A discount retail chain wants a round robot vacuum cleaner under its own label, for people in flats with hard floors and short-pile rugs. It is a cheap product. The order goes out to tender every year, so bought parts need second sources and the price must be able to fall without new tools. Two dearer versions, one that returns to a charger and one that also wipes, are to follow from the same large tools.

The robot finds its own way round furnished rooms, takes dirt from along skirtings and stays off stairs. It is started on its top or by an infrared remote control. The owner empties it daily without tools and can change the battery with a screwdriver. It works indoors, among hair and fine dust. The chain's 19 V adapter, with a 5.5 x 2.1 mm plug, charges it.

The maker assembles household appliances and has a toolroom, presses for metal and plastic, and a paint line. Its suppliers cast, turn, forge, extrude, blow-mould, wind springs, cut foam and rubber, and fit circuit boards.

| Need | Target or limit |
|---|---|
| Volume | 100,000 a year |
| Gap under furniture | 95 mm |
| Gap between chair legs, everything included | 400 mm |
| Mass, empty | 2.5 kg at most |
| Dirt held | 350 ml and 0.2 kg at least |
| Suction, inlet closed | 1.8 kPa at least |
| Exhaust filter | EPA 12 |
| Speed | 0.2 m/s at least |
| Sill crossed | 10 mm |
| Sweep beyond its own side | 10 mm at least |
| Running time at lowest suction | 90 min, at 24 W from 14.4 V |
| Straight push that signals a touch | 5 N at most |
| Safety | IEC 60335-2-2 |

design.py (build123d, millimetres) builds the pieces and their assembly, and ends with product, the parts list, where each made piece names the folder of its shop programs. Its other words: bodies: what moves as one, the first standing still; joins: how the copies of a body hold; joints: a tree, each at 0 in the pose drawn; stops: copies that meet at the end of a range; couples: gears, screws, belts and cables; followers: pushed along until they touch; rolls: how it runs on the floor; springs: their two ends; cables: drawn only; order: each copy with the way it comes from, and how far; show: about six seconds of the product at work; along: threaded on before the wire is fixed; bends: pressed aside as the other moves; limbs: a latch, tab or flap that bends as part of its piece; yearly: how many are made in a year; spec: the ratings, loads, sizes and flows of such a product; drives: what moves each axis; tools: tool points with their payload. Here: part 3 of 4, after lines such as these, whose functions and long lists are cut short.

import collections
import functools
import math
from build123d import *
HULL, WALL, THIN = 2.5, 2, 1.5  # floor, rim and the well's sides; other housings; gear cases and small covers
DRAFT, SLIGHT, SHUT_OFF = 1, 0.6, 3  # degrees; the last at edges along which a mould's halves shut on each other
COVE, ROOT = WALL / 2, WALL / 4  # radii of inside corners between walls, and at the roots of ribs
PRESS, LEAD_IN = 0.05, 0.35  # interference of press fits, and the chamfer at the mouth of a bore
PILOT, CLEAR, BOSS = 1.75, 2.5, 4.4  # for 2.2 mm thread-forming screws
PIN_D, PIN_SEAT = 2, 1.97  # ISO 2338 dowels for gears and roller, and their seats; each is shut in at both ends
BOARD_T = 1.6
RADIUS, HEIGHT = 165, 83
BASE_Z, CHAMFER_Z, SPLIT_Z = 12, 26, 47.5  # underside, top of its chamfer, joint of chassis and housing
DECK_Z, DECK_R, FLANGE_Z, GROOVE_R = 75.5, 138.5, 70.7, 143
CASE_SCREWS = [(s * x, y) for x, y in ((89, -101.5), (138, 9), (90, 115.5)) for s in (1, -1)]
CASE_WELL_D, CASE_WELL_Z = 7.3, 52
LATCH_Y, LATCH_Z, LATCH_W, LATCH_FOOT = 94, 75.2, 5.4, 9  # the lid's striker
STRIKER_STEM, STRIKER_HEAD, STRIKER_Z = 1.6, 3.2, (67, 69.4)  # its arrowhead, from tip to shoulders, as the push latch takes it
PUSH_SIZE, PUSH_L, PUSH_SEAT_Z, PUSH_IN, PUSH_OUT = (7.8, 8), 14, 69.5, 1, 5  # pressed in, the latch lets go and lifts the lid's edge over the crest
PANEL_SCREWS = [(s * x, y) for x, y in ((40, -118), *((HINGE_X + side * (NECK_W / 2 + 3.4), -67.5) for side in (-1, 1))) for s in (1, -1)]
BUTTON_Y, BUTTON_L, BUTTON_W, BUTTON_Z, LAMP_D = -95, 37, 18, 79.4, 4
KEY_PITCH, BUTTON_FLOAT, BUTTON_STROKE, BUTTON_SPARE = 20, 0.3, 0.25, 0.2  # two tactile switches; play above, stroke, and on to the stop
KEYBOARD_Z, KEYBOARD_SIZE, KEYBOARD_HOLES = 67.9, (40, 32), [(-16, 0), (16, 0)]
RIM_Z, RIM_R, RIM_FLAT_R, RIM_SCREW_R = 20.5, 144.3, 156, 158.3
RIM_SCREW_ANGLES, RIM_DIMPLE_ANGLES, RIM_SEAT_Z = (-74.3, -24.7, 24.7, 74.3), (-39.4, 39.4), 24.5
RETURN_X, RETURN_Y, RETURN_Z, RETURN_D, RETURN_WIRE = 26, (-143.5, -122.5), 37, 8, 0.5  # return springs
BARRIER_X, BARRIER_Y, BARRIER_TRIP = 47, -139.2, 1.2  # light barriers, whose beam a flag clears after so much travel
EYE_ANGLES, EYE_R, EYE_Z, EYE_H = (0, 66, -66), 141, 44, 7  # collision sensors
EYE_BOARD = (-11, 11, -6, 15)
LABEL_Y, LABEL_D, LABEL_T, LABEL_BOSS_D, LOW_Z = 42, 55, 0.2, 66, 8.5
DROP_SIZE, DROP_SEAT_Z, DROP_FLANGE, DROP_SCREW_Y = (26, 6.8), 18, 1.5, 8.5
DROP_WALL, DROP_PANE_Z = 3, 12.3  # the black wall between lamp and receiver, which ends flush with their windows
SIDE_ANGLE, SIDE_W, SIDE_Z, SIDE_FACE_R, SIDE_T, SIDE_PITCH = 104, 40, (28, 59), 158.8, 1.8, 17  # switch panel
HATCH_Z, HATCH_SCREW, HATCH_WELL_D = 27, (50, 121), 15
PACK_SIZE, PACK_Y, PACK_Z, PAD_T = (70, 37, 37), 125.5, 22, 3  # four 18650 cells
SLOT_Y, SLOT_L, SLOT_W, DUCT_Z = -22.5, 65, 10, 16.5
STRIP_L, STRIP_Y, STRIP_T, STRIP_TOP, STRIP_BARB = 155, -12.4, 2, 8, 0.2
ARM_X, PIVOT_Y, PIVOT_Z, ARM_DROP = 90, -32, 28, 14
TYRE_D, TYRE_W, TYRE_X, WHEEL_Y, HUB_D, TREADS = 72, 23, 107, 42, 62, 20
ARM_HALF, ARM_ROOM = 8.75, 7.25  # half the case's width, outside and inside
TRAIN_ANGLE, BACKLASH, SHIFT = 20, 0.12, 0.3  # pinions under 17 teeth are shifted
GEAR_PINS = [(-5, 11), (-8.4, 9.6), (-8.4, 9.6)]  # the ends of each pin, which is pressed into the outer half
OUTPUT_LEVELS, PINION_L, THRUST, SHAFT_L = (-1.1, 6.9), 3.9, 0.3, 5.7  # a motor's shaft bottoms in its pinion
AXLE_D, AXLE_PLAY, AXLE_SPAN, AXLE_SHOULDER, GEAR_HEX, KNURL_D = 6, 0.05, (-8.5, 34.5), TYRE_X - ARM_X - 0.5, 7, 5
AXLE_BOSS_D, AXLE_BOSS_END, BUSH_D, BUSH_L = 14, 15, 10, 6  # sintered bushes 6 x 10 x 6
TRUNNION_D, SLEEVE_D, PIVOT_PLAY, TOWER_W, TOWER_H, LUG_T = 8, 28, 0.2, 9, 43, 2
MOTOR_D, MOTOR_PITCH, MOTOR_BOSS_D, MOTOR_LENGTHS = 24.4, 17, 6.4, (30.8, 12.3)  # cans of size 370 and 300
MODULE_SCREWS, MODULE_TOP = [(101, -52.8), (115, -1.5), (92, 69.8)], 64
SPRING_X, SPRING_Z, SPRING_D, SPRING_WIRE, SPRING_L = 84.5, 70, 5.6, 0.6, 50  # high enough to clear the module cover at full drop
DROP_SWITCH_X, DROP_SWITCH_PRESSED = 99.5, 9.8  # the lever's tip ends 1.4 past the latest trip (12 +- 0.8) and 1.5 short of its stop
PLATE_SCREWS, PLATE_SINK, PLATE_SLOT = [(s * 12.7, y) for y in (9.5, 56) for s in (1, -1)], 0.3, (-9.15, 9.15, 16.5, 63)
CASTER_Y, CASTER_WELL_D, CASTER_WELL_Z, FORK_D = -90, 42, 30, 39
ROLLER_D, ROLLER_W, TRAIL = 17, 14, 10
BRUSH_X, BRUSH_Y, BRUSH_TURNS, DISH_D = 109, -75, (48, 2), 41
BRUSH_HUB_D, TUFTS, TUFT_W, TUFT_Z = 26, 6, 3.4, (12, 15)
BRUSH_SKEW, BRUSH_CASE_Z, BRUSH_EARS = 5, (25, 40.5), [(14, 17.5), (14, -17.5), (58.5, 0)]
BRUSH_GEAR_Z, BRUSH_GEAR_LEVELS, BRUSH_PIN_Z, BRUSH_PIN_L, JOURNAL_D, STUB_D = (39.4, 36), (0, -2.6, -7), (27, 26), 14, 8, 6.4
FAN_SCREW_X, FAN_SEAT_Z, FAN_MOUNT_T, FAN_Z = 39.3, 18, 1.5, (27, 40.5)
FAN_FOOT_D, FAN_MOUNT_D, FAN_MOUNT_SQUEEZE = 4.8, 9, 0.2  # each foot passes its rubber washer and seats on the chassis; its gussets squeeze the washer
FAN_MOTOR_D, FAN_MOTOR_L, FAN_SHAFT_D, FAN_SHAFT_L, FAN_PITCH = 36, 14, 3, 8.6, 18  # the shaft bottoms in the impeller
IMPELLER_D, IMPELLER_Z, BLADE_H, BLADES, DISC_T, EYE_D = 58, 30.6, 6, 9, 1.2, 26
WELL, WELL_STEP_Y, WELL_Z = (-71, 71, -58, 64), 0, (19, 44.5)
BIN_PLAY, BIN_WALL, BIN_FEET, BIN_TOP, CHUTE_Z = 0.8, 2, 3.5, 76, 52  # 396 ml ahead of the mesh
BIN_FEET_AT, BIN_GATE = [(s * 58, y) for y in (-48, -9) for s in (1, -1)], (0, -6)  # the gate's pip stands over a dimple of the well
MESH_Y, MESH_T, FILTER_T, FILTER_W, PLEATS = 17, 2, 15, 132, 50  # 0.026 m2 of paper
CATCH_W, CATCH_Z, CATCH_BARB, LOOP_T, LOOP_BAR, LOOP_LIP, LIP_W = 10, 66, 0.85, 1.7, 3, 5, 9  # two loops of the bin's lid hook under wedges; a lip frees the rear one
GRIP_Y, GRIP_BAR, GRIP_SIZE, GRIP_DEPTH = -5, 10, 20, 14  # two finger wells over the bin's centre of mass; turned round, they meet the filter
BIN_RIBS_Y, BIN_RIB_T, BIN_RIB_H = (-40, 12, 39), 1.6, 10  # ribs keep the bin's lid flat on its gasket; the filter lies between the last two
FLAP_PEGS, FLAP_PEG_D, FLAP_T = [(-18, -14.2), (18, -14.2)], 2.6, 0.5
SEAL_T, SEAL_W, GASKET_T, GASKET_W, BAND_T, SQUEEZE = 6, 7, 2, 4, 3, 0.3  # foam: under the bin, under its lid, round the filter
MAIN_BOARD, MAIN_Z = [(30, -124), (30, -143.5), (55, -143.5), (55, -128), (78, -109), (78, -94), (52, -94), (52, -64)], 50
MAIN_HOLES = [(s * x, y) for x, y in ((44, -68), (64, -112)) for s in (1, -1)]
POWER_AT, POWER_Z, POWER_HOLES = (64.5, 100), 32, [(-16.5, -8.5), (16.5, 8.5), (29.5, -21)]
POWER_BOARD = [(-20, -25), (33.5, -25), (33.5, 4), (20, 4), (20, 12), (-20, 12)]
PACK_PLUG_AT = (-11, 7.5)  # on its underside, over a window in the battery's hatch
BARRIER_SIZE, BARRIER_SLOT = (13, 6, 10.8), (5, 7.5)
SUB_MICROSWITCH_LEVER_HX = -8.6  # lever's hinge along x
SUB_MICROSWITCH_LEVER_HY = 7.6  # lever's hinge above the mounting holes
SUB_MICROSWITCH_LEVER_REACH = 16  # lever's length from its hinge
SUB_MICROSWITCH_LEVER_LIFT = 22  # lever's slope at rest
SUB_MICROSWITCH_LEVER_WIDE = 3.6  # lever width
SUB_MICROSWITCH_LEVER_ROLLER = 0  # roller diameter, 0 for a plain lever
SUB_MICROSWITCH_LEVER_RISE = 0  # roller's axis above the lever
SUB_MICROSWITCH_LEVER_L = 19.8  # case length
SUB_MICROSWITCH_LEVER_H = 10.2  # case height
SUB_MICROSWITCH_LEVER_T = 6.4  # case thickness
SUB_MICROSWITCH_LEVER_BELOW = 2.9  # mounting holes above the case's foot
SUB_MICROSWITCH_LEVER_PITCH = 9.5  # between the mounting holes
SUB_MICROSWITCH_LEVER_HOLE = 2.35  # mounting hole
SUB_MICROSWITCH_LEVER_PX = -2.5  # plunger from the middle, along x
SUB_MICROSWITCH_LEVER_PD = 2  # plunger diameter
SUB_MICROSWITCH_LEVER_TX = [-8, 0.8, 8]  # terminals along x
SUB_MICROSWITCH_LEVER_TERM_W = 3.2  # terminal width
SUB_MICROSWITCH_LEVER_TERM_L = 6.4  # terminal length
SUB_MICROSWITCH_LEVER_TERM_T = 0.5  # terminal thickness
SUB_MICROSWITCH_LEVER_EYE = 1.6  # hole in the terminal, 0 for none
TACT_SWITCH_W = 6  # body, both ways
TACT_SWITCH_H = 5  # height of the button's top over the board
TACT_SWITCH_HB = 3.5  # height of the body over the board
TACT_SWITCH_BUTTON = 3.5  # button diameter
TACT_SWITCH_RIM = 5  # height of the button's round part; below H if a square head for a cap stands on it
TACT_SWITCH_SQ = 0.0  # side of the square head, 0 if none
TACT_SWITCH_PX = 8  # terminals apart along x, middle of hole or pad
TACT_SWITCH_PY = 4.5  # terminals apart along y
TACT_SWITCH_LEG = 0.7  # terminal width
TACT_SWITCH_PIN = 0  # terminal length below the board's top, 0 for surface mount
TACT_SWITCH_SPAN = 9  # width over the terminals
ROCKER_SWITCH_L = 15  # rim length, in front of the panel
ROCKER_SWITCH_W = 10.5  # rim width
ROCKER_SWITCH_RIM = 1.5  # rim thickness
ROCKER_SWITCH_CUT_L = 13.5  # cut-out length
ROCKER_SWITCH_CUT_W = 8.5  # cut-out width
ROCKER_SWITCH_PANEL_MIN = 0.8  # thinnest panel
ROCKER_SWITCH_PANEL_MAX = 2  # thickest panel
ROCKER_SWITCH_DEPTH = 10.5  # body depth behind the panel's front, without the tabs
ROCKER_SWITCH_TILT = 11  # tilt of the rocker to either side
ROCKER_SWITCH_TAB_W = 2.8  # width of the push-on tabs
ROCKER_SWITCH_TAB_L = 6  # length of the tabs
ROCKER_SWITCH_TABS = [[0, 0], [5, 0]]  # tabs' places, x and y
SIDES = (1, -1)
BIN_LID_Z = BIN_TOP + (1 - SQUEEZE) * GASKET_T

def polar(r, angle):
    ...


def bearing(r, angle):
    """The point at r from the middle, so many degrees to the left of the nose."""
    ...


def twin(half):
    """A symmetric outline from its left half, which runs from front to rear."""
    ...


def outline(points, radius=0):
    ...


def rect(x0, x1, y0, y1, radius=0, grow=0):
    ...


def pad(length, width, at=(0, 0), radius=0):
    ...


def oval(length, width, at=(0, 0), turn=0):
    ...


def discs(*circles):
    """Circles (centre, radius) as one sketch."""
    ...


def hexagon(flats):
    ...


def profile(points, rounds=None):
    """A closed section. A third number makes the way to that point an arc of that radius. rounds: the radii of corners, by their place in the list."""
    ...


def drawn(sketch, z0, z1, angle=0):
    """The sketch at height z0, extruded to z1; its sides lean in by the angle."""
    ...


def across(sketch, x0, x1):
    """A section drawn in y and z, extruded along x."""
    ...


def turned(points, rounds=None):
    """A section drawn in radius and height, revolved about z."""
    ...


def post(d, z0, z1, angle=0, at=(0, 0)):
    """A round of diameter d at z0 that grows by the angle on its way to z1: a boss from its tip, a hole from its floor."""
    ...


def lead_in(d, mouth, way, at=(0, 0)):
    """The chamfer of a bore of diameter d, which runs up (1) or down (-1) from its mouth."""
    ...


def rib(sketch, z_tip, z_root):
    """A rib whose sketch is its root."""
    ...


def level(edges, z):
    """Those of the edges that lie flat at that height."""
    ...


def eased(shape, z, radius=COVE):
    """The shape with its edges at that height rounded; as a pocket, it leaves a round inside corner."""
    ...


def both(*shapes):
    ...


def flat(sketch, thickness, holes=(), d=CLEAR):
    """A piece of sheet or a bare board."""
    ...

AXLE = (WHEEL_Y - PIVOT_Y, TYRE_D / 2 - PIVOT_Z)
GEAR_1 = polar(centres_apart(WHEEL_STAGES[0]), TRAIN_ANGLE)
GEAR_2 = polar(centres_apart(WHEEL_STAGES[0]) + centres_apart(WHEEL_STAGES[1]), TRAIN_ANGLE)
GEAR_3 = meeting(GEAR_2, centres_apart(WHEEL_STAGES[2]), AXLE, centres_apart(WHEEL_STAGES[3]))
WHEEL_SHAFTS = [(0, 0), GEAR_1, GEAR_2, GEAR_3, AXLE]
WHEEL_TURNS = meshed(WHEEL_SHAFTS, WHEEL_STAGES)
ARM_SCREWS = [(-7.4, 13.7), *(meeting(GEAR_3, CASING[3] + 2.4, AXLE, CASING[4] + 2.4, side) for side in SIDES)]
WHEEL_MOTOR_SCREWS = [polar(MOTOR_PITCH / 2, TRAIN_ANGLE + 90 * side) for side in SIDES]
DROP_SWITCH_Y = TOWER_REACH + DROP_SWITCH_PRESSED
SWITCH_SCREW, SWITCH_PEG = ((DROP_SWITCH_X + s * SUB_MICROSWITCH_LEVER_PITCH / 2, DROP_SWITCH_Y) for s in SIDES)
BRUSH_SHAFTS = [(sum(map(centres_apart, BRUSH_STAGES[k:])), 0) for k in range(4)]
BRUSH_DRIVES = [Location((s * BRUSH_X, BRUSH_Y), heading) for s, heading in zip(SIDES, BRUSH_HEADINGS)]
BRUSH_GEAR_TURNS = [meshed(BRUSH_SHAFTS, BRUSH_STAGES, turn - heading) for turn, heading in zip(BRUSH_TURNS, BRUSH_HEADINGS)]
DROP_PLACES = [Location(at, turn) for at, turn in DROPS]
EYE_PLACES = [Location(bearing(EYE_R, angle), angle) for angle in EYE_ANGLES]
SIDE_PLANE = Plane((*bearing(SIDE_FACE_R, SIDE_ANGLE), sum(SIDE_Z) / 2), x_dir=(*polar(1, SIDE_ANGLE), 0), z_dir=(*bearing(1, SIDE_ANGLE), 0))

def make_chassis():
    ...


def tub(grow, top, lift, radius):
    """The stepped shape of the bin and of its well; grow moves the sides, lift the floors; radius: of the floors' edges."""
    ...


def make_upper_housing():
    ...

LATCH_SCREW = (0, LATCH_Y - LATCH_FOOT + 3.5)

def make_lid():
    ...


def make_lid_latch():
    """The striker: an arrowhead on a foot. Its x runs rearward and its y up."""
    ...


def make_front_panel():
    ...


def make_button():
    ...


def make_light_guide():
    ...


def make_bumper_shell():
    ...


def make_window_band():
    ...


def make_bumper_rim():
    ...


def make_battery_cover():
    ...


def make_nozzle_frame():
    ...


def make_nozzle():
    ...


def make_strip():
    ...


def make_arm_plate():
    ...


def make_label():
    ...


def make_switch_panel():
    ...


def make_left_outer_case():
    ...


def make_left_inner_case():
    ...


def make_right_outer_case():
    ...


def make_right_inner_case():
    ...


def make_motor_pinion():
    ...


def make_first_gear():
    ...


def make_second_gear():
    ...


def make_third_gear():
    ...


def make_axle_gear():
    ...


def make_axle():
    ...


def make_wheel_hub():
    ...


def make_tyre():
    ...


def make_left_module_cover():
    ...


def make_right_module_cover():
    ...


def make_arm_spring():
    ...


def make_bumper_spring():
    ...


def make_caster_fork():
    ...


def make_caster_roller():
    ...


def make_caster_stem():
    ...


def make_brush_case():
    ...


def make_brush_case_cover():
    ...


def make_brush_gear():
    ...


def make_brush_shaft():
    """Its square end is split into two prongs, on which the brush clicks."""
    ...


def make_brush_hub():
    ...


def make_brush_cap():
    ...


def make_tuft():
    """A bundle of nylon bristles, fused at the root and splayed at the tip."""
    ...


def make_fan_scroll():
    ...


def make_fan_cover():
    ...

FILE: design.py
def make_impeller():
    r, face = IMPELLER_D / 2, IMPELLER_Z + DISC_T
    blade = profile([polar(13.5, -8), (*polar(r - 0.2, -57), 23), polar(r - 0.2, -52), (*polar(13.5, 0), -24)])
    with BuildPart() as impeller:
        revolve(Plane.XZ * profile([(0, IMPELLER_Z), (r + 2, IMPELLER_Z), (r + 2, face), (7, face), (3.4, face + 1.6), (3, face + 5), (0, face + 5)]), Axis.Z)
        with PolarLocations(0, BLADES):
            add(drawn(blade, face, face + BLADE_H, DRAFT))
        fillet([edge for edge in level(impeller.edges(), face) if not edge.is_closed], DISC_T / 2)  # the blades' roots
        add(post(IMPELLER_D, IMPELLER_Z, FAN_Z[1]), mode=Mode.INTERSECT)
        add([post(FAN_SHAFT_D - PRESS, IMPELLER_Z, FAN_Z[0] + FAN_SHAFT_L), lead_in(FAN_SHAFT_D - PRESS, IMPELLER_Z, 1)], mode=Mode.SUBTRACT)
    return impeller.part


def make_impeller_shroud():
    low, eye, r = IMPELLER_Z + DISC_T + BLADE_H, EYE_D / 2, IMPELLER_D / 2
    with BuildPart() as shroud:
        revolve(Plane.XZ * profile([(eye + 0.5, low), (r - 0.1, low), (r - 0.1, low - 0.5), (r + 0.9, low - 0.5), (r + 0.9, low + DISC_T),  # the rim centres it on the blades
                                    (eye + DISC_T + 0.1, low + DISC_T), (eye + DISC_T, low + 2.1), (eye, low + 2.1), (eye + 0.1, low + 0.5)]), Axis.Z)
    return shroud.part


def make_fan_mount():
    return flat(discs(((0, 0), FAN_MOUNT_D / 2)), FAN_MOUNT_T, [(0, 0)], FAN_FOOT_D - 2 * PRESS)


def make_fan_seal():
    return flat(discs(((0, 0), EYE_D / 2 + 0.5 + SEAL_W)), SEAL_T, [(0, 0)], EYE_D + 1)


def make_inlet_seal():
    return flat(oval(SLOT_L + 2 * SEAL_W, SLOT_W + 2 * SEAL_W) - oval(SLOT_L, SLOT_W), SEAL_T)


def make_battery_pad():
    return flat(pad(40, 16, radius=2), PAD_T)


# ---- Bin

def bin_tub(t):
    return tub(-BIN_PLAY - t, BIN_TOP + t, BIN_FEET + t, COVE + BIN_WALL - t)


def bin_chute(t, top=CHUTE_Z):
    return drawn(oval(SLOT_L + 0.6 + 2 * t, SLOT_W + 0.6 + 2 * t, (0, SLOT_Y)), WELL_Z[0] + BIN_FEET, top, SLIGHT)


def at_both_catches(shape):
    """The shape, drawn with y outward from the bin's wall, at the rear and at the front."""
    return [Pos(0, WELL[3] - BIN_PLAY) * shape, Location((0, WELL[2] + BIN_PLAY), 180) * shape]


def catch_flanks(back, foot):
    """A catch narrows downward, and the mould's parting follows its flanks."""
    return drawn(rect(-CATCH_W / 2, CATCH_W / 2, back, 4), BIN_TOP, foot, SHUT_OFF)


def loop_window():
    """It widens upward as the catch does."""
    return drawn(rect(-LIP_W / 2 - 0.25, LIP_W / 2 + 0.25, 0.15, LOOP_T + LOOP_LIP + 0.5), CATCH_Z, HEIGHT, -SHUT_OFF)


def finger_wells(t):
    top = BIN_LID_Z + BIN_WALL
    well = drawn(rect(GRIP_BAR / 2, GRIP_BAR / 2 + GRIP_SIZE, GRIP_Y - GRIP_SIZE / 2, GRIP_Y + GRIP_SIZE / 2, 6, t), top, top - GRIP_DEPTH - t, DRAFT)
    return both(eased(well, top - GRIP_DEPTH - t, COVE + t))


FILTER_Z = WELL_Z[1] + BIN_FEET + BIN_WALL
FILTER_LIFT = (1 - SQUEEZE) * BAND_T
FILTER_H = BIN_TOP - FILTER_Z - FILTER_LIFT
FILTER_SEAL_Y = MESH_Y + (MESH_T + FILTER_T) / 2  # the filter's band and the gasket's bar make one narrow ring


@functools.cache
def make_bin():
    floor = WELL_Z[0] + BIN_FEET
    with BuildPart() as tray:
        add(bin_tub(0))
        add(bin_tub(BIN_WALL), mode=Mode.SUBTRACT)
        add(bin_chute(BIN_WALL))
        fillet(level(tray.edges(Select.NEW), floor + BIN_WALL), COVE)
        for at in FLAP_PEGS:
            add([post(3.4, CHUTE_Z, floor + 1, SLIGHT, at), post(FLAP_PEG_D, CHUTE_Z, CHUTE_Z + 2, at=at),
                 post(FLAP_PEG_D + 0.4, CHUTE_Z + FLAP_T + 0.1, CHUTE_Z + 3, -15, at)])  # the flap is buttoned over these heads
        # Guides and sills of mesh and filter
        for y in (MESH_Y - 0.9, MESH_Y + MESH_T + FILTER_T + 0.9):
            guide = rib(pad(2 * WELL[1], 1.7, (0, y)), BIN_TOP - 3.2, FILTER_Z - 0.5) - rib(pad(FILTER_W - 5.5, 6, (0, y)), FILTER_Z + 4, BIN_TOP)
            add(guide & bin_tub(BIN_WALL / 2))
            fillet([edge for edge in tray.edges(Select.NEW) if edge.length > FILTER_W / 2], ROOT)
        add([post(3, WELL_Z[0], floor + 0.5, 5, at) for at in (*BIN_FEET_AT, BIN_GATE)])
        # Narrow beads squeeze the two seals, so that 3.5 N is enough
        depth, eye, upper = SQUEEZE * SEAL_T, (EYE_D + 1 + SEAL_W) / 2, WELL_Z[1] + BIN_FEET
        add(drawn(oval(SLOT_L + SEAL_W + 2.2, SLOT_W + SEAL_W + 2.2, (0, SLOT_Y)), floor, floor - depth, 12)
            - drawn(oval(SLOT_L + SEAL_W - 2.2, SLOT_W + SEAL_W - 2.2, (0, SLOT_Y)), floor, floor - depth, -12))
        add(Pos(0, LABEL_Y) * turned([(eye - 1.1, upper), (eye + 1.1, upper), (eye + 0.7, upper - depth), (eye - 0.7, upper - depth)]))
        wedge = across(outline([(-1, CATCH_Z), (CATCH_BARB, CATCH_Z), (CATCH_BARB, CATCH_Z + 0.6), (0.05, BIN_TOP), (-1, BIN_TOP)]), -CATCH_W, CATCH_W)
        add(at_both_catches(wedge & catch_flanks(-4, CATCH_Z)))
        outlet = discs(((0, LABEL_Y), eye - 1.9)) & rect(-eye, eye, MESH_Y + MESH_T + FILTER_T + 1.7, WELL[3])  # it ends at the filter's sill
        add([bin_chute(0, CHUTE_Z + 1), drawn(outlet, upper - 0.5, FILTER_Z + 1)], mode=Mode.SUBTRACT)
    return tray.part


def make_bin_lid():
    half, top = CATCH_W / 2 + LOOP_BAR, BIN_LID_Z + BIN_WALL
    edge, (_, ahead, behind) = BIN_PLAY + GASKET_W + 1.5, BIN_RIBS_Y  # the ribs end clear of the gasket
    span, spine = 2 * (WELL[1] - edge), BIN_RIB_T / 2
    ribs = [*(pad(span, BIN_RIB_T, (0, y)) for y in BIN_RIBS_Y), rect(-spine, spine, WELL[2] + edge, ahead), rect(-spine, spine, behind, WELL[3] - edge)]
    with BuildPart() as lid:
        add(drawn(rect(*WELL, 7, -BIN_PLAY), BIN_LID_Z, top))
        add(finger_wells(BIN_WALL))
        fillet(level(lid.edges(Select.NEW), BIN_LID_Z), COVE)
        add([rib(root, BIN_LID_Z - BIN_RIB_H, BIN_LID_Z) for root in ribs])
        fillet([root for root in level(lid.edges(Select.LAST), BIN_LID_Z) if root.length > BIN_RIB_H], ROOT)
        add([*at_both_catches(drawn(rect(-half, half, -1, 0.1 + LOOP_T), BIN_LID_Z, top)), *at_both_catches(rib(rect(-half, half, 0.1, 0.1 + LOOP_T), CATCH_Z - LOOP_BAR, BIN_LID_Z))])
        add(at_both_catches(rib(rect(-LIP_W / 2, LIP_W / 2, 1, LOOP_T + LOOP_LIP, 0.6), CATCH_Z - WALL, CATCH_Z))[0])
        add([*at_both_catches(loop_window()), *finger_wells(0)], mode=Mode.SUBTRACT)
    return lid.part


def make_bin_gasket():
    """A frame for the bin's rim, with a bar over the filter."""
    x0, x1, y0, y1 = WELL
    edge, front, rear = BIN_PLAY + GASKET_W, FILTER_SEAL_Y - GASKET_W / 2, FILTER_SEAL_Y + GASKET_W / 2
    return flat(rect(*WELL, 7, -BIN_PLAY) - [rect(x0 + edge, x1 - edge, *span, 2.2) for span in ((y0 + edge, front), (rear, y1 - edge))], GASKET_T)


def make_inlet_flap():
    with BuildPart() as flap:
        add(drawn(rect(-SLOT_L / 2 - 2, SLOT_L / 2 + 2, SLOT_Y - SLOT_W / 2 - 2, FLAP_PEGS[0][1] + 4.5, 3), CHUTE_Z, CHUTE_Z + FLAP_T))
        with Locations(*((x, y, CHUTE_Z) for x, y in FLAP_PEGS)):
            Hole((FLAP_PEG_D - 2 * PRESS) / 2)
    return flap.part


def filter_frame(width, depth, height):
    return drawn(pad(width, depth, (0, depth / 2)), 0, height) - drawn(pad(width - 6, depth + 2, (0, depth / 2)), 2, height - 2)


def make_filter():
    """EPA 12 paper, pleated and glued into a frame."""
    legs, half, fold = 2 * PLEATS, FILTER_W / 2 - 2.5, 2
    crests = [(-half + 2 * half * k / legs, 0.2 + (FILTER_T - 0.4 - fold) * (k % 2)) for k in range(legs + 1)]
    with BuildPart() as cartridge:
        add(filter_frame(FILTER_W, FILTER_T, FILTER_H))
        add(drawn(outline([*crests, *((x, y + fold) for x, y in reversed(crests))]), 1, FILTER_H - 1))
    return cartridge.part


def make_filter_band():
    """The foam on the ends and underside of the filter; squeezed, it keeps filter and mesh in the upturned bin."""
    depth, middle = GASKET_W, (0, FILTER_SEAL_Y - MESH_Y - MESH_T)
    with BuildPart() as band:
        add(drawn(pad(FILTER_W + 2 * BAND_T, depth, middle), -BAND_T, FILTER_H))
        add(drawn(pad(FILTER_W, depth, middle), 0, FILTER_H), mode=Mode.SUBTRACT)
    return band.part


def make_mesh():
    with BuildPart() as mesh:
        add(filter_frame(FILTER_W, MESH_T, FILTER_H))
        with GridLocations(4, 0, 31, 1):
            add(drawn(pad(0.6, 0.6, (0, MESH_T / 2)), 1, FILTER_H - 1))
    return mesh.part


# ---- Sensors and boards

def make_drop_sensor_window():
    """One cup, for the lamp or for the receiver, on one side of the chassis's wall."""
    near, far, half, top = DROP_WALL / 2, DROP_SIZE[0] / 2, DROP_SIZE[1] / 2, DROP_SEAT_Z + DROP_FLANGE
    with BuildPart() as window:
        add([drawn(rect(near, far + 1, -half - 1.3, half + 1.3), DROP_SEAT_Z, top), drawn(rect(near, far, -half, half), DROP_SEAT_Z, DROP_PANE_Z, DRAFT)])
        add(drawn(rect(near, far, -half, half, grow=-1.2), top, DROP_PANE_Z + 1.2, DRAFT), mode=Mode.SUBTRACT)
    return window.part


DROP_BOARD = twin([(12, -5), (12, 5), (4, 5), (4, 12)])


def make_drop_sensor_board():
    return flat(outline(DROP_BOARD, 1), BOARD_T, [(0, DROP_SCREW_Y)])


def make_collision_sensor_board():
    return flat(rect(*EYE_BOARD, 1), BOARD_T, [(0, 0)])


def make_collision_sensor_hood():
    """Black cells that keep the lamp's light from the receiver."""
    x0, x1, y0, _ = EYE_BOARD
    with BuildPart() as hood:
        add(drawn(rect(x0, x1, y0, 6), EYE_H, 0, DRAFT))
        add(both(drawn(rect(0.7, x1 - 1.3, y0 - 2, 4.7), 0, EYE_H - 1.3, DRAFT) - post(BOSS + 0.2, 0, EYE_H, DRAFT)), mode=Mode.SUBTRACT)
        Hole(CLEAR / 2 - 0.1)
    return hood.part


def make_main_board():
    return flat(outline(twin(MAIN_BOARD), 1.5), BOARD_T, MAIN_HOLES)


def make_power_board():
    return flat(outline(POWER_BOARD, 1.5), BOARD_T, POWER_HOLES)


def make_button_board():
    return flat(pad(*KEYBOARD_SIZE, radius=1.5), BOARD_T, KEYBOARD_HOLES)


# ---- Bought parts

def pan_screw(d, length, head, high, point=0):
    with BuildPart() as screw:
        tip = [(0.1 * d, -length), (d / 2, point - length)] if point else [(0.38 * d, -length), (d / 2, 0.12 * d - length)]
        revolve(Plane.XZ * profile([(0, -length), *tip, (d / 2, 0), (head / 2, 0), (head / 2, 0.55 * high), (0.32 * head, high), (0, high)]), Axis.Z)
        add([Rot(0, 0, turn) * drawn(pad(0.55 * head, 0.13 * head), high, 0.45 * high) for turn in (0, 90)], mode=Mode.SUBTRACT)
    return screw.part


@functools.cache
def tapping(d, length):
    return pan_screw(d, length, 1.9 * d, 0.83 * d, 0.8 * d)


@functools.cache
def dowel(length):
    with BuildPart() as pin:
        add(post(PIN_D, 0, length))
        chamfer(pin.edges().filter_by(GeomType.CIRCLE), 0.2)
    return pin.part


def make_bush():
    with BuildPart() as sleeve:
        add(post(BUSH_D, 0, BUSH_L))
        Hole(AXLE_D / 2)
        chamfer(sleeve.edges().filter_by(GeomType.CIRCLE), 0.3)
    return sleeve.part


def motor_can(d, length, boss, shaft, pitch, thread):
    """The front face lies on z = 0, the screws along y."""
    with BuildPart() as can:
        revolve(Plane.XZ * profile([(0, 1.2), (boss / 2, 1.2), (boss / 2, 0), (d / 2 - 0.9, 0), (d / 2, -0.9, 0.9), (d / 2, 2.5 - length), (d / 2 - 0.5, 2.5 - length),
                                    (d / 2 - 0.5, -length), (3, -length), (3, -length - 1.2), (0, -length - 1.2)]), Axis.Z)
        add([drawn(pad(2.4, 0.4, (0, s * 8)), -length, -length - 2.5) for s in SIDES])  # terminals
        add([post(shaft + 0.04, -4, 2), *(post(thread, -5, 0, at=(0, s * pitch / 2)) for s in SIDES)], mode=Mode.SUBTRACT)
    return can.part


def motor_shaft(d, reach):
    with BuildPart() as shaft:
        add(post(d, -3.9, reach))
        chamfer(shaft.edges().group_by(Axis.Z)[-1], 0.2)
    return shaft.part


def make_battery():
    length, width, height = PACK_SIZE
    with BuildPart() as pack:
        extrude(Plane.YZ * pad(width, height, (0, height / 2), 9), length / 2, both=True)
        fillet(pack.faces().filter_by(Axis.X).edges(), 1.5)
    return pack.part


def make_light_barrier():
    (length, width, height), (slot, depth) = BARRIER_SIZE, BARRIER_SLOT
    with BuildPart() as fork:
        extrude(pad(length, width), height)
        add(drawn(pad(slot, width), height - depth, height), mode=Mode.SUBTRACT)
    return fork.part


PUSH_BORE, PUSH_PLUNGER_L = (LATCH_W + 0.4, STRIKER_HEAD + 1.8), 5.5


def make_push_latch():
    """The case; its spring and heart cam are inside."""
    (width, depth), under = PUSH_SIZE, PUSH_SEAT_Z - WALL
    wing = outline([(width / 2 - 0.2, under), (width / 2 + 0.6, under), (width / 2 - 0.2, under - 6)])
    with BuildPart() as case:
        add([drawn(pad(width, depth), PUSH_SEAT_Z, PUSH_SEAT_Z - PUSH_L), drawn(pad(width + 2, depth + 2, radius=0.8), PUSH_SEAT_Z, PUSH_SEAT_Z + 1)])
        add(both(Plane.XZ * drawn(wing, -2, 2)))
        add(drawn(pad(*PUSH_BORE), STRIKER_Z[0] - PUSH_PLUNGER_L - PUSH_IN - 0.2, PUSH_SEAT_Z + 1), mode=Mode.SUBTRACT)
    return case.part


def make_push_latch_plunger():
    with BuildPart() as plunger:
        add(drawn(pad(PUSH_BORE[0] - 0.1, PUSH_BORE[1] - 0.1), STRIKER_Z[0], STRIKER_Z[0] - PUSH_PLUNGER_L))
    return plunger.part


def make_push_latch_jaw():
    """The case holds the pair shut over the striker; once out of it, they spring apart."""
    (root, shoulder), inner, outer, hook = STRIKER_Z, STRIKER_HEAD / 2 + 0.1, PUSH_BORE[1] / 2 - 0.1, STRIKER_STEM / 2 + 0.2
    section = [(inner, root), (outer, root), (outer, shoulder + 1), (inner, shoulder + 1), (hook, shoulder + 0.3), (hook, shoulder + 0.05), (inner, shoulder + 0.05)]
    with BuildPart() as jaw:
        add(across(outline(section), -LATCH_W / 2, LATCH_W / 2))
    return jaw.part


def make_sub_microswitch_lever_case():
    top = SUB_MICROSWITCH_LEVER_H - SUB_MICROSWITCH_LEVER_BELOW
    with BuildPart() as case:
        with Locations((0, top - SUB_MICROSWITCH_LEVER_H / 2, SUB_MICROSWITCH_LEVER_T / 2)):
            Box(SUB_MICROSWITCH_LEVER_L, SUB_MICROSWITCH_LEVER_H, SUB_MICROSWITCH_LEVER_T)
        chamfer(case.edges().filter_by(Axis.Z), 0.4)
        with Locations((-SUB_MICROSWITCH_LEVER_PITCH / 2, 0, SUB_MICROSWITCH_LEVER_T / 2), (SUB_MICROSWITCH_LEVER_PITCH / 2, 0, SUB_MICROSWITCH_LEVER_T / 2)):
            Cylinder(SUB_MICROSWITCH_LEVER_HOLE / 2, SUB_MICROSWITCH_LEVER_T, mode=Mode.SUBTRACT)
        with Locations((SUB_MICROSWITCH_LEVER_PX - 0.1, top - 2, SUB_MICROSWITCH_LEVER_T / 2)):
            Box(SUB_MICROSWITCH_LEVER_PD + 1.6, 4, SUB_MICROSWITCH_LEVER_PD + 0.1, mode=Mode.SUBTRACT)  # the plunger's guide
        with Locations((SUB_MICROSWITCH_LEVER_HX, SUB_MICROSWITCH_LEVER_HY, SUB_MICROSWITCH_LEVER_T / 2)):
            Cylinder(0.65, SUB_MICROSWITCH_LEVER_WIDE + 0.2, mode=Mode.SUBTRACT)  # groove for the lever's hinge
        with BuildSketch(Plane.XY.offset(SUB_MICROSWITCH_LEVER_T - 1.2)):
            with Locations((0, top - SUB_MICROSWITCH_LEVER_H / 2)):
                Rectangle(SUB_MICROSWITCH_LEVER_L, SUB_MICROSWITCH_LEVER_H)
                Rectangle(SUB_MICROSWITCH_LEVER_L - 0.4, SUB_MICROSWITCH_LEVER_H - 0.4, mode=Mode.SUBTRACT)
        extrude(amount=0.15, mode=Mode.SUBTRACT)  # joint of case and cover
    return case.part


def make_sub_microswitch_lever_lever():
    under = (SUB_MICROSWITCH_LEVER_PX - SUB_MICROSWITCH_LEVER_HX) * math.tan(math.radians(SUB_MICROSWITCH_LEVER_LIFT)) + SUB_MICROSWITCH_LEVER_HY  # the lever's height over the plunger
    foot = SUB_MICROSWITCH_LEVER_H - SUB_MICROSWITCH_LEVER_BELOW - 1
    with BuildPart() as lever:
        with Locations(Location((SUB_MICROSWITCH_LEVER_HX, SUB_MICROSWITCH_LEVER_HY, SUB_MICROSWITCH_LEVER_T / 2), (0, 0, SUB_MICROSWITCH_LEVER_LIFT))):
            Cylinder(0.6, SUB_MICROSWITCH_LEVER_WIDE)  # rolled end, the hinge
            with Locations((SUB_MICROSWITCH_LEVER_REACH / 2, 0, 0)):
                Box(SUB_MICROSWITCH_LEVER_REACH, 0.3, SUB_MICROSWITCH_LEVER_WIDE)
            if SUB_MICROSWITCH_LEVER_ROLLER:
                with Locations((SUB_MICROSWITCH_LEVER_REACH, SUB_MICROSWITCH_LEVER_RISE / 2 + 0.3, SUB_MICROSWITCH_LEVER_WIDE / 2 - 0.15), (SUB_MICROSWITCH_LEVER_REACH, SUB_MICROSWITCH_LEVER_RISE / 2 + 0.3, 0.15 - SUB_MICROSWITCH_LEVER_WIDE / 2)):
                    Box(2, SUB_MICROSWITCH_LEVER_RISE + 0.9, 0.3)  # ears
                with Locations((SUB_MICROSWITCH_LEVER_REACH, SUB_MICROSWITCH_LEVER_RISE, 0)):
                    Cylinder(SUB_MICROSWITCH_LEVER_ROLLER / 2, SUB_MICROSWITCH_LEVER_WIDE - 0.6)
                    Cylinder(0.6, SUB_MICROSWITCH_LEVER_WIDE + 0.4)
        with Locations(Location((SUB_MICROSWITCH_LEVER_PX, (under - 0.1 + foot) / 2, SUB_MICROSWITCH_LEVER_T / 2), (90, 0, 0))):
            Cylinder(SUB_MICROSWITCH_LEVER_PD / 2, under - 0.1 - foot)  # the plunger, which follows the lever
    return lever.part

def make_sub_microswitch_lever_terminals():
    with BuildPart() as tabs:
        with Locations(*[(x, -SUB_MICROSWITCH_LEVER_BELOW - SUB_MICROSWITCH_LEVER_TERM_L / 2, SUB_MICROSWITCH_LEVER_T / 2) for x in SUB_MICROSWITCH_LEVER_TX]):
            Box(SUB_MICROSWITCH_LEVER_TERM_T, SUB_MICROSWITCH_LEVER_TERM_L, SUB_MICROSWITCH_LEVER_TERM_W)
        if SUB_MICROSWITCH_LEVER_EYE:
            with Locations(*[Location((x, -SUB_MICROSWITCH_LEVER_BELOW - SUB_MICROSWITCH_LEVER_TERM_L + 2.2, SUB_MICROSWITCH_LEVER_T / 2), (0, 90, 0)) for x in SUB_MICROSWITCH_LEVER_TX]):
                Cylinder(SUB_MICROSWITCH_LEVER_EYE / 2, 2, mode=Mode.SUBTRACT)
    return tabs.part


def make_tact_switch_body():
    side, pin = TACT_SWITCH_W / 2, TACT_SWITCH_PX / 2
    leg = [(side - 0.3, 1), (side - 0.3, 1.3), (side + 0.7, 1.3), (side + 0.7, 0.3), (TACT_SWITCH_SPAN / 2, 0.3), (TACT_SWITCH_SPAN / 2, 0), (side + 0.4, 0), (side + 0.4, 1)]
    if TACT_SWITCH_PIN:  # kinked, so that it holds in the board until it is soldered
        leg = [(side - 0.3, 1), (side - 0.3, 1.3), (pin + 0.15, 1.3), (pin + 0.15, 0), (TACT_SWITCH_SPAN / 2, -1), (pin + 0.15, -2), (pin + 0.1, -TACT_SWITCH_PIN),
               (pin - 0.1, -TACT_SWITCH_PIN), (pin - 0.15, -2), (TACT_SWITCH_SPAN / 2 - 0.3, -1), (pin - 0.15, 0), (pin - 0.15, 1)]
    with BuildPart() as body:
        with Locations((0, 0, (TACT_SWITCH_HB - 0.4) / 2)):
            Box(TACT_SWITCH_W, TACT_SWITCH_W, TACT_SWITCH_HB - 0.4)
        with Locations((0, 0, TACT_SWITCH_HB - 0.2)):
            Box(TACT_SWITCH_W - 0.3, TACT_SWITCH_W - 0.3, 0.4)  # the steel cover
        with Locations(*[(s * 0.38 * TACT_SWITCH_W, t * 0.38 * TACT_SWITCH_W, TACT_SWITCH_HB + 0.1) for s in (-1, 1) for t in (-1, 1)]):
            Cylinder(0.07 * TACT_SWITCH_W, 0.2)  # the pegs that rivet it on
        with Locations((0, 0, TACT_SWITCH_HB)):
            Cylinder(TACT_SWITCH_BUTTON / 2 + 0.1, 2.6, mode=Mode.SUBTRACT)
        for y in (-TACT_SWITCH_PY / 2, TACT_SWITCH_PY / 2):
            with BuildSketch(Plane.XZ.offset(y)):
                with BuildLine():
                    Polyline(*leg, close=True)
                make_face()
                mirror(about=Plane.YZ)
            extrude(amount=TACT_SWITCH_LEG / 2, both=True)
    return body.part


def make_tact_switch_button():
    with BuildPart() as button:
        with Locations((0, 0, TACT_SWITCH_HB - 0.8)):
            Cylinder(TACT_SWITCH_BUTTON / 2, TACT_SWITCH_RIM - TACT_SWITCH_HB + 0.8, align=(Align.CENTER, Align.CENTER, Align.MIN))
        chamfer(button.faces().sort_by(Axis.Z)[-1].edges(), 0.15)
        if TACT_SWITCH_SQ:
            with Locations((0, 0, (TACT_SWITCH_RIM + TACT_SWITCH_H) / 2)):
                Box(TACT_SWITCH_SQ, TACT_SWITCH_SQ, TACT_SWITCH_H - TACT_SWITCH_RIM)  # a cap presses onto it
    return button.part


def make_rocker_switch_housing():
    with BuildPart() as housing:
        with Locations((0, 0, ROCKER_SWITCH_RIM / 2)):
            Box(ROCKER_SWITCH_L, ROCKER_SWITCH_W, ROCKER_SWITCH_RIM)
        fillet(housing.edges().filter_by(Axis.Z), 1)
        chamfer(housing.faces().sort_by(Axis.Z)[-1].edges(), 0.5)
        with Locations((0, 0, -ROCKER_SWITCH_DEPTH / 2)):
            Box(ROCKER_SWITCH_CUT_L - 0.3, ROCKER_SWITCH_CUT_W - 0.3, ROCKER_SWITCH_DEPTH)
        with BuildSketch(Plane.XZ):  # snap wedges at both ends; their slopes take every panel thickness
            end = ROCKER_SWITCH_CUT_L / 2 - 0.2
            Polygon((end, -ROCKER_SWITCH_PANEL_MIN), (end + 0.75, -ROCKER_SWITCH_PANEL_MAX - 0.4), (end, -ROCKER_SWITCH_DEPTH * 0.65), align=None)
            mirror(about=Plane.YZ)
        extrude(amount=ROCKER_SWITCH_CUT_W * 0.22, both=True)
        with Locations((0, 0, -2.5 - ROCKER_SWITCH_L / 10)):  # well for the rocker
            Box(ROCKER_SWITCH_CUT_L - 2.3, ROCKER_SWITCH_CUT_W - 1.7, ROCKER_SWITCH_L, align=(Align.CENTER, Align.CENTER, Align.MIN), mode=Mode.SUBTRACT)
        with Locations(Location((0, 0, ROCKER_SWITCH_RIM / 2), (90, 0, 0))):
            Cylinder(0.65, ROCKER_SWITCH_CUT_W - 0.8, mode=Mode.SUBTRACT)  # the rocker's pivots snap in here
        with Locations(*[(x, y, -ROCKER_SWITCH_DEPTH - ROCKER_SWITCH_TAB_L / 2) for x, y in ROCKER_SWITCH_TABS]):
            Box(0.8, ROCKER_SWITCH_TAB_W, ROCKER_SWITCH_TAB_L)
        with Locations(*[Location((x, y, -ROCKER_SWITCH_DEPTH - ROCKER_SWITCH_TAB_L * 0.6), (0, 90, 0)) for x, y in ROCKER_SWITCH_TABS]):
            Cylinder(ROCKER_SWITCH_TAB_W / 7, 2, mode=Mode.SUBTRACT)
    return housing.part


def make_rocker_switch_rocker():
    r, slope = ROCKER_SWITCH_CUT_L / 2 - 1.3, math.tan(math.radians(ROCKER_SWITCH_TILT))
    top = ROCKER_SWITCH_RIM / 2 + 0.3  # height of the V's bottom above the pivot
    with BuildPart() as level:
        with BuildSketch(Plane.XZ):
            Circle(r)
            Polygon((0, top), (r, top + r * slope), (r, -2), (-r, -2), (-r, top + r * slope), align=None, mode=Mode.INTERSECT)
        extrude(amount=ROCKER_SWITCH_CUT_W / 2 - 1, both=True)
        with Locations(Location((0, 0, 0), (90, 0, 0))):
            Cylinder(0.6, ROCKER_SWITCH_CUT_W - 0.9)
        with BuildSketch(Plane(Location((0.55 * r, 0, top + 0.55 * r * slope), (0, -ROCKER_SWITCH_TILT, 0)))):
            Rectangle(r * 0.4, 0.6)  # I: on
        extrude(amount=-0.2, mode=Mode.SUBTRACT)
        with BuildSketch(Plane(Location((-0.55 * r, 0, top + 0.55 * r * slope), (0, ROCKER_SWITCH_TILT, 0)))):
            Circle(r * 0.2)  # O: off
            Circle(r * 0.2 - 0.5, mode=Mode.SUBTRACT)
        extrude(amount=-0.2, mode=Mode.SUBTRACT)
    with BuildPart() as rocker:
        with Locations(Location((0, 0, ROCKER_SWITCH_RIM / 2), (0, -ROCKER_SWITCH_TILT, 0))):
            add(level.part)
    return rocker.part


def make_socket():
    with BuildPart() as socket:
        revolve(Plane.XZ * profile([(0, -13), (3.25, -13), (3.25, -8), (4, -8), (4, 0), (5, 0), (5, 2), (2.85, 2), (2.85, -8), (1.05, -8), (1.05, 0), (0, 0)]), Axis.Z)  # for a 5.5 x 2.1 plug
    return socket.part


def make_socket_nut():
    with BuildPart() as nut:
        extrude(hexagon(13), 4)
        Hole(4)
    return nut.part


# ---- Where the copies stand

def upward(x, y, z):
    """A screw that is driven from below."""
    return Location((x, y, z), (180, 0, 0))


def on_arms(at=(0, 0), z=0, turn=0, flip=False):
    """The same place on the left and on the right wheel module."""
    return [Plane((s * ARM_X, PIVOT_Y, PIVOT_Z), x_dir=(0, 1, 0), z_dir=(s, 0, 0)).location * Pos(at[0], s * at[1], z) * Rot(0, 0, s * turn) * Rot(180 * flip, 0, 0) for s in SIDES]


def on_brushes(at=(0, 0), z=0, turn=0, flip=False):
    return [drive * Pos(*at, z) * Rot(0, 0, turn) * Rot(180 * flip, 0, 0) for drive in BRUSH_DRIVES]


def by_side(*places):
    """Lists of (left, right) places as one list, the left side's first."""
    return [place for side in zip(*places) for place in side]


def point(place, x=0, y=0, z=0):
    return [round(v, 3) for v in (place * Pos(x, y, z)).position]


SWITCHES = [Location((DROP_SWITCH_X, DROP_SWITCH_Y, MODULE_TOP), 180), Location((-DROP_SWITCH_X, DROP_SWITCH_Y, MODULE_TOP + SUB_MICROSWITCH_LEVER_T), (180, 0, 0))]
FILTER = Pos(0, MESH_Y + MESH_T, FILTER_Z + FILTER_LIFT)
KEYS = [Pos(0, BUTTON_Y + s * KEY_PITCH / 2, KEYBOARD_Z + BOARD_T) for s in SIDES]
WHEEL_MOTORS = on_arms((0, 0), ARM_HALF, TRAIN_ANGLE, True)
BRUSH_MOTORS = on_brushes(BRUSH_SHAFTS[0], BRUSH_CASE_Z[1] + THIN, 0, True)
BRUSHES = [Location((s * BRUSH_X, BRUSH_Y), turn) for s, turn in zip(SIDES, BRUSH_TURNS)]
FAN = Pos(0, LABEL_Y)
ROCKER = SIDE_PLANE.location * Location((-SIDE_PITCH / 2, 0), 90)
SOCKET = SIDE_PLANE.location * Pos(SIDE_PITCH / 2, 0)
DROP_BOARDS = [place * Pos(0, 0, DROP_SEAT_Z + DROP_FLANGE) for place in DROP_PLACES]
EYE_BOARDS = [place * Pos(0, 0, EYE_Z) for place in EYE_PLACES]
SPRING_ENDS = (PIVOT_Y + TOWER_W / 2, PIVOT_Y + TOWER_W / 2 + SPRING_L)

# Keyed plugs, JST ZH (pitch 1.5), PH (2) and XH (2.5), whose pins count along +x at a turn of 0; an arm switch's ZH, a brush's PH and a wheel's XH don't fit each other
Plug = collections.namedtuple("Plug", "at pins turn pitch", defaults=(0, 2))
MAIN_PLUGS = {"power": Plug((29, -68.5), 7, 180, 2.5), "fan": Plug((10.25, -68.5), 5, 180, 2.5), "button": Plug((-26, -68.5), 5), "front drop": Plug((-9, -119.5), 3), "front eye": Plug((9, -119.5), 3),
              **{f"{side} {name}": Plug((s * x, y), *kind) for s, side in zip(SIDES, ("left", "right")) for name, x, y, *kind in
                 (("wheel", 70, -99, 2, -90 * s, 2.5), ("arm", 47.5, -78.25, 2, 90, 1.5), ("brush", 47.5, -87, 2, 90), ("eye", 34, -119.5, 3, 0), ("drop", 47, -119.5, 3, 0))}}
POWER_PLUGS = {"main": Plug((-5, -20.5), 7, 0, 2.5), "switch": Plug((29.5, -1.5), 2, 90), "pack": Plug(PACK_PLUG_AT, 5, 0, 2.5), "socket": Plug((29, -11), 2, 90, 2.5)}
EYE_PLUG, DROP_PLUG, BUTTON_PLUG, PLUG_H = Plug((0, 10.5), 3, 180), Plug((0, 0), 3), Plug((-12, 11), 5, 180), 6

if __name__ == "__main__":
    short, long, large = tapping(2.2, 6.5), tapping(2.2, 9.5), tapping(2.9, 9.5)
    m2, m3 = pan_screw(2, 4, 4, 1.6), pan_screw(3, 5, 5.6, 2.4)
    pinion, brush_gear, can_shaft = make_motor_pinion(), make_brush_gear(), motor_shaft(PIN_D, SHAFT_L)

    def copies(piece, places):
        return [place * piece for place in places]

    assembly = Compound(children=[
        Pos() * make_chassis(),  # Chassis-1
        Pos() * make_upper_housing(),  # Upper housing-1
        *copies(large, [upward(*at, CASE_WELL_Z) for at in CASE_SCREWS]),  # Housing screw
        Pos() * make_front_panel(),  # Front panel-1
        *copies(short, [upward(*at, DECK_Z - WALL) for at in PANEL_SCREWS]),  # Panel screw
        Pos() * make_lid(),  # Lid-1
        Plane.YZ.location * Pos(LATCH_Y, 0) * make_lid_latch(),  # Lid latch-1
        upward(*LATCH_SCREW, LATCH_Z - THIN) * short,  # Latch screw-1
        Pos(0, LATCH_Y) * make_push_latch(),  # Push latch-1
        Pos(0, LATCH_Y) * make_push_latch_plunger(),  # Push latch plunger-1
        *copies(make_push_latch_jaw(), [Location((0, LATCH_Y), turn) for turn in (0, 180)]),  # Push latch jaw
        Pos(0, BUTTON_Y) * make_button(),  # Button-1
        Pos(0, BUTTON_Y) * make_light_guide(),  # Light guide-1
        Pos(0, BUTTON_Y, KEYBOARD_Z) * make_button_board(),  # Button board-1
        *copies(short, [upward(x, BUTTON_Y + y, KEYBOARD_Z) for x, y in KEYBOARD_HOLES]),  # Button board screw
        *copies(make_tact_switch_body(), KEYS),  # Tactile switch
        *copies(make_tact_switch_button(), KEYS),  # Tactile switch button
        Pos() * make_bumper_shell(),  # Bumper shell-1
        Pos() * make_window_band(),  # Window band-1
        Pos() * make_bumper_rim(),  # Bumper rim-1
        *copies(long, [upward(*bearing(RIM_SCREW_R, angle), RIM_SEAT_Z) for angle in RIM_SCREW_ANGLES]),  # Rim screw
        *copies(make_bumper_spring(), [Location((s * RETURN_X, RETURN_Y[1], RETURN_Z), (90, 0, 0)) for s in SIDES]),  # Bumper spring
        *copies(make_sub_microswitch_lever_case(), SWITCHES),  # Microswitch
        *copies(make_sub_microswitch_lever_lever(), SWITCHES),  # Microswitch lever
        *copies(make_sub_microswitch_lever_terminals(), SWITCHES),  # Microswitch terminals
        *copies(tapping(2.2, 13), [Pos(s * SWITCH_SCREW[0], SWITCH_SCREW[1], MODULE_TOP + SUB_MICROSWITCH_LEVER_T) for s in SIDES]),  # Microswitch screw
        Pos() * make_battery_cover(),  # Battery cover-1
        *copies(large, [upward(s * HATCH_SCREW[0], HATCH_SCREW[1], HATCH_Z - WALL) for s in SIDES]),  # Battery cover screw
        Pos(0, PACK_Y, PACK_Z) * make_battery(),  # Battery-1
        Pos(0, PACK_Y, PACK_Z + PACK_SIZE[2]) * make_battery_pad(),  # Battery pad-1
        Pos() * make_nozzle_frame(),  # Nozzle frame-1
        Pos() * make_nozzle(),  # Nozzle-1
        Pos(0, STRIP_Y) * make_strip(),  # Strip-1
        Pos(0, LABEL_Y, LOW_Z - LABEL_T) * make_label(),  # Label-1
        SIDE_PLANE.location * make_switch_panel(),  # Switch panel-1
        ROCKER * make_rocker_switch_housing(),  # Main switch-1
        ROCKER * make_rocker_switch_rocker(),  # Main switch rocker-1
        SOCKET * make_socket(),  # Charging socket-1
        SOCKET * Pos(0, 0, -SIDE_T - 4) * make_socket_nut(),  # Socket nut-1
        *copies(make_arm_plate(), [Pos(s * ARM_X, 0) for s in SIDES]),  # Arm plate
        *copies(short, [upward(s * ARM_X + x, y, BASE_Z + PLATE_SINK) for s in SIDES for x, y in PLATE_SCREWS]),  # Arm plate screw
        on_arms()[0] * make_left_outer_case(),  # Left outer case-1
        on_arms()[0] * make_left_inner_case(),  # Left inner case-1
        on_arms()[1] * make_right_outer_case(),  # Right outer case-1
        on_arms()[1] * make_right_inner_case(),  # Right inner case-1
        *copies(short, by_side(*(on_arms(at, -LUG_T, flip=True) for at in ARM_SCREWS))),  # Gear case screw
        *copies(motor_can(MOTOR_D, MOTOR_LENGTHS[0], MOTOR_BOSS_D, PIN_D, MOTOR_PITCH, 3), WHEEL_MOTORS),  # Wheel motor
        *copies(can_shaft, WHEEL_MOTORS),  # Wheel motor shaft
        *copies(m3, by_side(*(on_arms(at, ARM_ROOM, flip=True) for at in WHEEL_MOTOR_SCREWS))),  # Wheel motor screw
        *copies(pinion, [*on_arms((0, 0), ARM_HALF - SHAFT_L, WHEEL_TURNS[0]),
                         *(drive * Location((*BRUSH_SHAFTS[0], BRUSH_CASE_Z[1] + THIN - SHAFT_L), turns[0]) for drive, turns in zip(BRUSH_DRIVES, BRUSH_GEAR_TURNS))]),  # Motor pinion
        *copies(dowel(16), on_arms(GEAR_1, GEAR_PINS[0][0])),  # Short gear pin
        *copies(dowel(18), by_side(*(on_arms(at, end) for at, (end, _) in zip(WHEEL_SHAFTS[2:], GEAR_PINS[1:])))),  # Long gear pin
        *copies(make_first_gear(), on_arms(GEAR_1, 0, WHEEL_TURNS[1])),  # First gear
        *copies(make_second_gear(), on_arms(GEAR_2, 0, WHEEL_TURNS[2])),  # Second gear
        *copies(make_third_gear(), on_arms(GEAR_3, 0, WHEEL_TURNS[3])),  # Third gear
        *copies(make_axle_gear(), on_arms(AXLE)),  # Axle gear
        *copies(make_axle(), on_arms(AXLE)),  # Axle
        *copies(make_bush(), by_side(on_arms(AXLE, OUTPUT_LEVELS[0] - 0.2 - BUSH_L), on_arms(AXLE, ARM_ROOM))),  # Bush
        *copies(make_wheel_hub(), on_arms(AXLE, TYRE_X - ARM_X)),  # Wheel hub
        *copies(make_tyre(), on_arms(AXLE, TYRE_X - ARM_X)),  # Tyre
        Pos() * make_left_module_cover(),  # Left module cover-1
        Pos() * make_right_module_cover(),  # Right module cover-1
        *copies(long, [Pos(s * x, y, PIVOT_Z + WALL) for s in SIDES for x, y in MODULE_SCREWS]),  # Module screw
        *copies(make_arm_spring(), [Location((s * SPRING_X, SPRING_ENDS[0], SPRING_Z), (-90, 0, 0)) for s in SIDES]),  # Arm spring
        Pos(0, CASTER_Y) * make_caster_fork(),  # Caster fork-1
        Pos(0, CASTER_Y) * make_caster_stem(),  # Caster stem-1
        Location((0, CASTER_Y - TRAIL, ROLLER_D / 2), (0, 90, 0)) * make_caster_roller(),  # Caster roller-1
        Location((-10, CASTER_Y - TRAIL, ROLLER_D / 2), (0, 90, 0)) * dowel(20),  # Roller pin-1
        *copies(make_brush_case(), BRUSH_DRIVES),  # Brush case
        *copies(make_brush_case_cover(), BRUSH_DRIVES),  # Brush case cover
        *copies(long, by_side(*(on_brushes(at, BRUSH_CASE_Z[1] + THIN) for at in BRUSH_EARS))),  # Brush case screw
        *copies(motor_can(MOTOR_D, MOTOR_LENGTHS[1], MOTOR_BOSS_D, PIN_D, MOTOR_PITCH, 2), BRUSH_MOTORS),  # Brush motor
        *copies(can_shaft, BRUSH_MOTORS),  # Brush motor shaft
        *copies(m2, by_side(*(on_brushes((BRUSH_SHAFTS[0][0], s * MOTOR_PITCH / 2), BRUSH_CASE_Z[1], flip=True) for s in SIDES))),  # Brush motor screw
        *copies(brush_gear, [drive * Location((*BRUSH_SHAFTS[k + 1], z), turns[k + 1]) for drive, turns in zip(BRUSH_DRIVES, BRUSH_GEAR_TURNS) for k, z in enumerate(BRUSH_GEAR_Z)]),  # Brush gear
        *copies(dowel(BRUSH_PIN_L), by_side(*(on_brushes(at, z) for z, at in zip(BRUSH_PIN_Z, BRUSH_SHAFTS[1:])))),  # Brush gear pin
        *copies(make_brush_shaft(), BRUSHES),  # Brush shaft
        *copies(make_brush_hub(), BRUSHES),  # Brush hub
        *copies(make_brush_cap(), BRUSHES),  # Brush cap
        *copies(make_tuft(), [brush * Rot(0, 0, 360 * k / TUFTS) for brush in BRUSHES for k in range(TUFTS)]),  # Tuft
        FAN * make_fan_scroll(),  # Fan scroll-1
        FAN * make_fan_cover(),  # Fan cover-1
        FAN * make_impeller(),  # Impeller-1
        FAN * make_impeller_shroud(),  # Impeller shroud-1
        FAN * Pos(0, 0, FAN_Z[0]) * motor_can(FAN_MOTOR_D, FAN_MOTOR_L - 1.5, 8, FAN_SHAFT_D, FAN_PITCH, 2),  # Fan motor-1
        FAN * Pos(0, 0, FAN_Z[0]) * motor_shaft(FAN_SHAFT_D, FAN_SHAFT_L),  # Fan motor shaft-1
        *copies(m2, [FAN * Pos(0, s * FAN_PITCH / 2, FAN_Z[0] + THIN) for s in SIDES]),  # Fan motor screw
        *copies(make_fan_mount(), [FAN * Pos(s * FAN_SCREW_X, 0, FAN_SEAT_Z) for s in SIDES]),  # Fan mount
        *copies(long, [upward(s * FAN_SCREW_X, LABEL_Y, FAN_SEAT_Z - WALL) for s in SIDES]),  # Fan screw
        FAN * Pos(0, 0, FAN_Z[1] + THIN) * make_fan_seal(),  # Fan seal-1
        Pos(0, SLOT_Y, DUCT_Z) * make_inlet_seal(),  # Inlet seal-1
        Pos() * make_bin(),  # Bin-1
        Pos() * make_bin_lid(),  # Bin lid-1
        Pos(0, 0, BIN_LID_Z - GASKET_T) * make_bin_gasket(),  # Bin gasket-1
        Pos() * make_inlet_flap(),  # Inlet flap-1
        FILTER * Pos(0, -MESH_T) * make_mesh(),  # Mesh-1
        FILTER * make_filter(),  # Filter-1
        FILTER * make_filter_band(),  # Filter band-1
        *copies(make_drop_sensor_window(), [place * Rot(0, 0, turn) for place in DROP_PLACES for turn in (0, 180)]),  # Drop sensor window
        *copies(make_drop_sensor_board(), DROP_BOARDS),  # Drop sensor board
        *copies(short, [place * Pos(0, DROP_SCREW_Y, BOARD_T) for place in DROP_BOARDS]),  # Drop sensor screw
        *copies(make_collision_sensor_board(), EYE_BOARDS),  # Collision sensor board
        *copies(make_collision_sensor_hood(), [place * Pos(0, 0, BOARD_T) for place in EYE_BOARDS]),  # Collision sensor hood
        *copies(tapping(2.2, 16), [place * Pos(0, 0, BOARD_T + EYE_H) for place in EYE_BOARDS]),  # Collision sensor screw
        Pos(0, 0, MAIN_Z) * make_main_board(),  # Main board-1
        *copies(make_light_barrier(), [Pos(s * BARRIER_X, BARRIER_Y, MAIN_Z + BOARD_T) for s in SIDES]),  # Light barrier
        *copies(short, [Pos(*at, MAIN_Z + BOARD_T) for at in MAIN_HOLES]),  # Main board screw
        Pos(*POWER_AT, POWER_Z) * make_power_board(),  # Power board-1
        *copies(short, [Pos(POWER_AT[0] + x, POWER_AT[1] + y, POWER_Z + BOARD_T) for x, y in POWER_HOLES]),  # Power board screw
    ])


# ---- The product

WHITE, BLACK, GLOSS, IVORY, STEEL = "#ececee plastic", "#303238 plastic", "#1a1b1e plastic", "#e9e4d2 plastic", "zinc steel"
ACETAL, PUSH_LATCH = "acetal (POM)", "push-push latch with jaws, snap-in 8 x 8, 3 N spring, 5 mm stroke, holds 30 N"
MADE = [
    ("ABS", WHITE, ["Upper housing", "Front panel", "Lid", "Button", "Bumper shell", "Bumper rim"]),
    ("ABS", BLACK, ["Chassis", "Battery cover", "Nozzle frame", "Nozzle", "Arm plate", "Left module cover", "Right module cover", "Fan scroll", "Fan cover", "Collision sensor hood"]),
    ("ABS", GLOSS, ["Switch panel", "Left outer case", "Left inner case", "Right outer case", "Right inner case"]),
    ("PA6", GLOSS, ["Wheel hub", "Brush hub", "Brush cap"]),
    ("ABS", "grey plastic", ["Impeller", "Impeller shroud"]),
    ("PC", "#0b0c0e plastic", ["Window band", "Drop sensor window"]),  # clear to infrared
    ("PC", "#46b450 plastic", ["Light guide"]),
    ("PC", "clear", ["Bin", "Bin lid"]),
    (ACETAL, IVORY, ["Motor pinion", "Second gear", "Axle gear", "Brush shaft", "Lid latch"]),
    ("PA6", IVORY, ["First gear", "Third gear", "Brush gear"]),
    (ACETAL, GLOSS, ["Caster fork"]),
    ("PA6", BLACK, ["Caster roller", "Brush case", "Brush case cover"]),
    ("TPE", "black rubber", ["Tyre", "Strip"]),
    ("rubber EPDM", "black rubber", ["Fan mount"]),
    ("silicone", "grey rubber", ["Inlet flap"]),
    ("foam", "dark grey foam", ["Fan seal", "Inlet seal", "Bin gasket", "Battery pad"]),
    ("PET", "white plastic", ["Label"]),
    ("cold-heading steel C10C", STEEL, ["Axle", "Caster stem"]),
    ("spring steel", "steel", ["Arm spring", "Bumper spring"]),
    ("FR4", "green plastic", ["Main board", "Power board", "Button board", "Drop sensor board", "Collision sensor board"]),
]
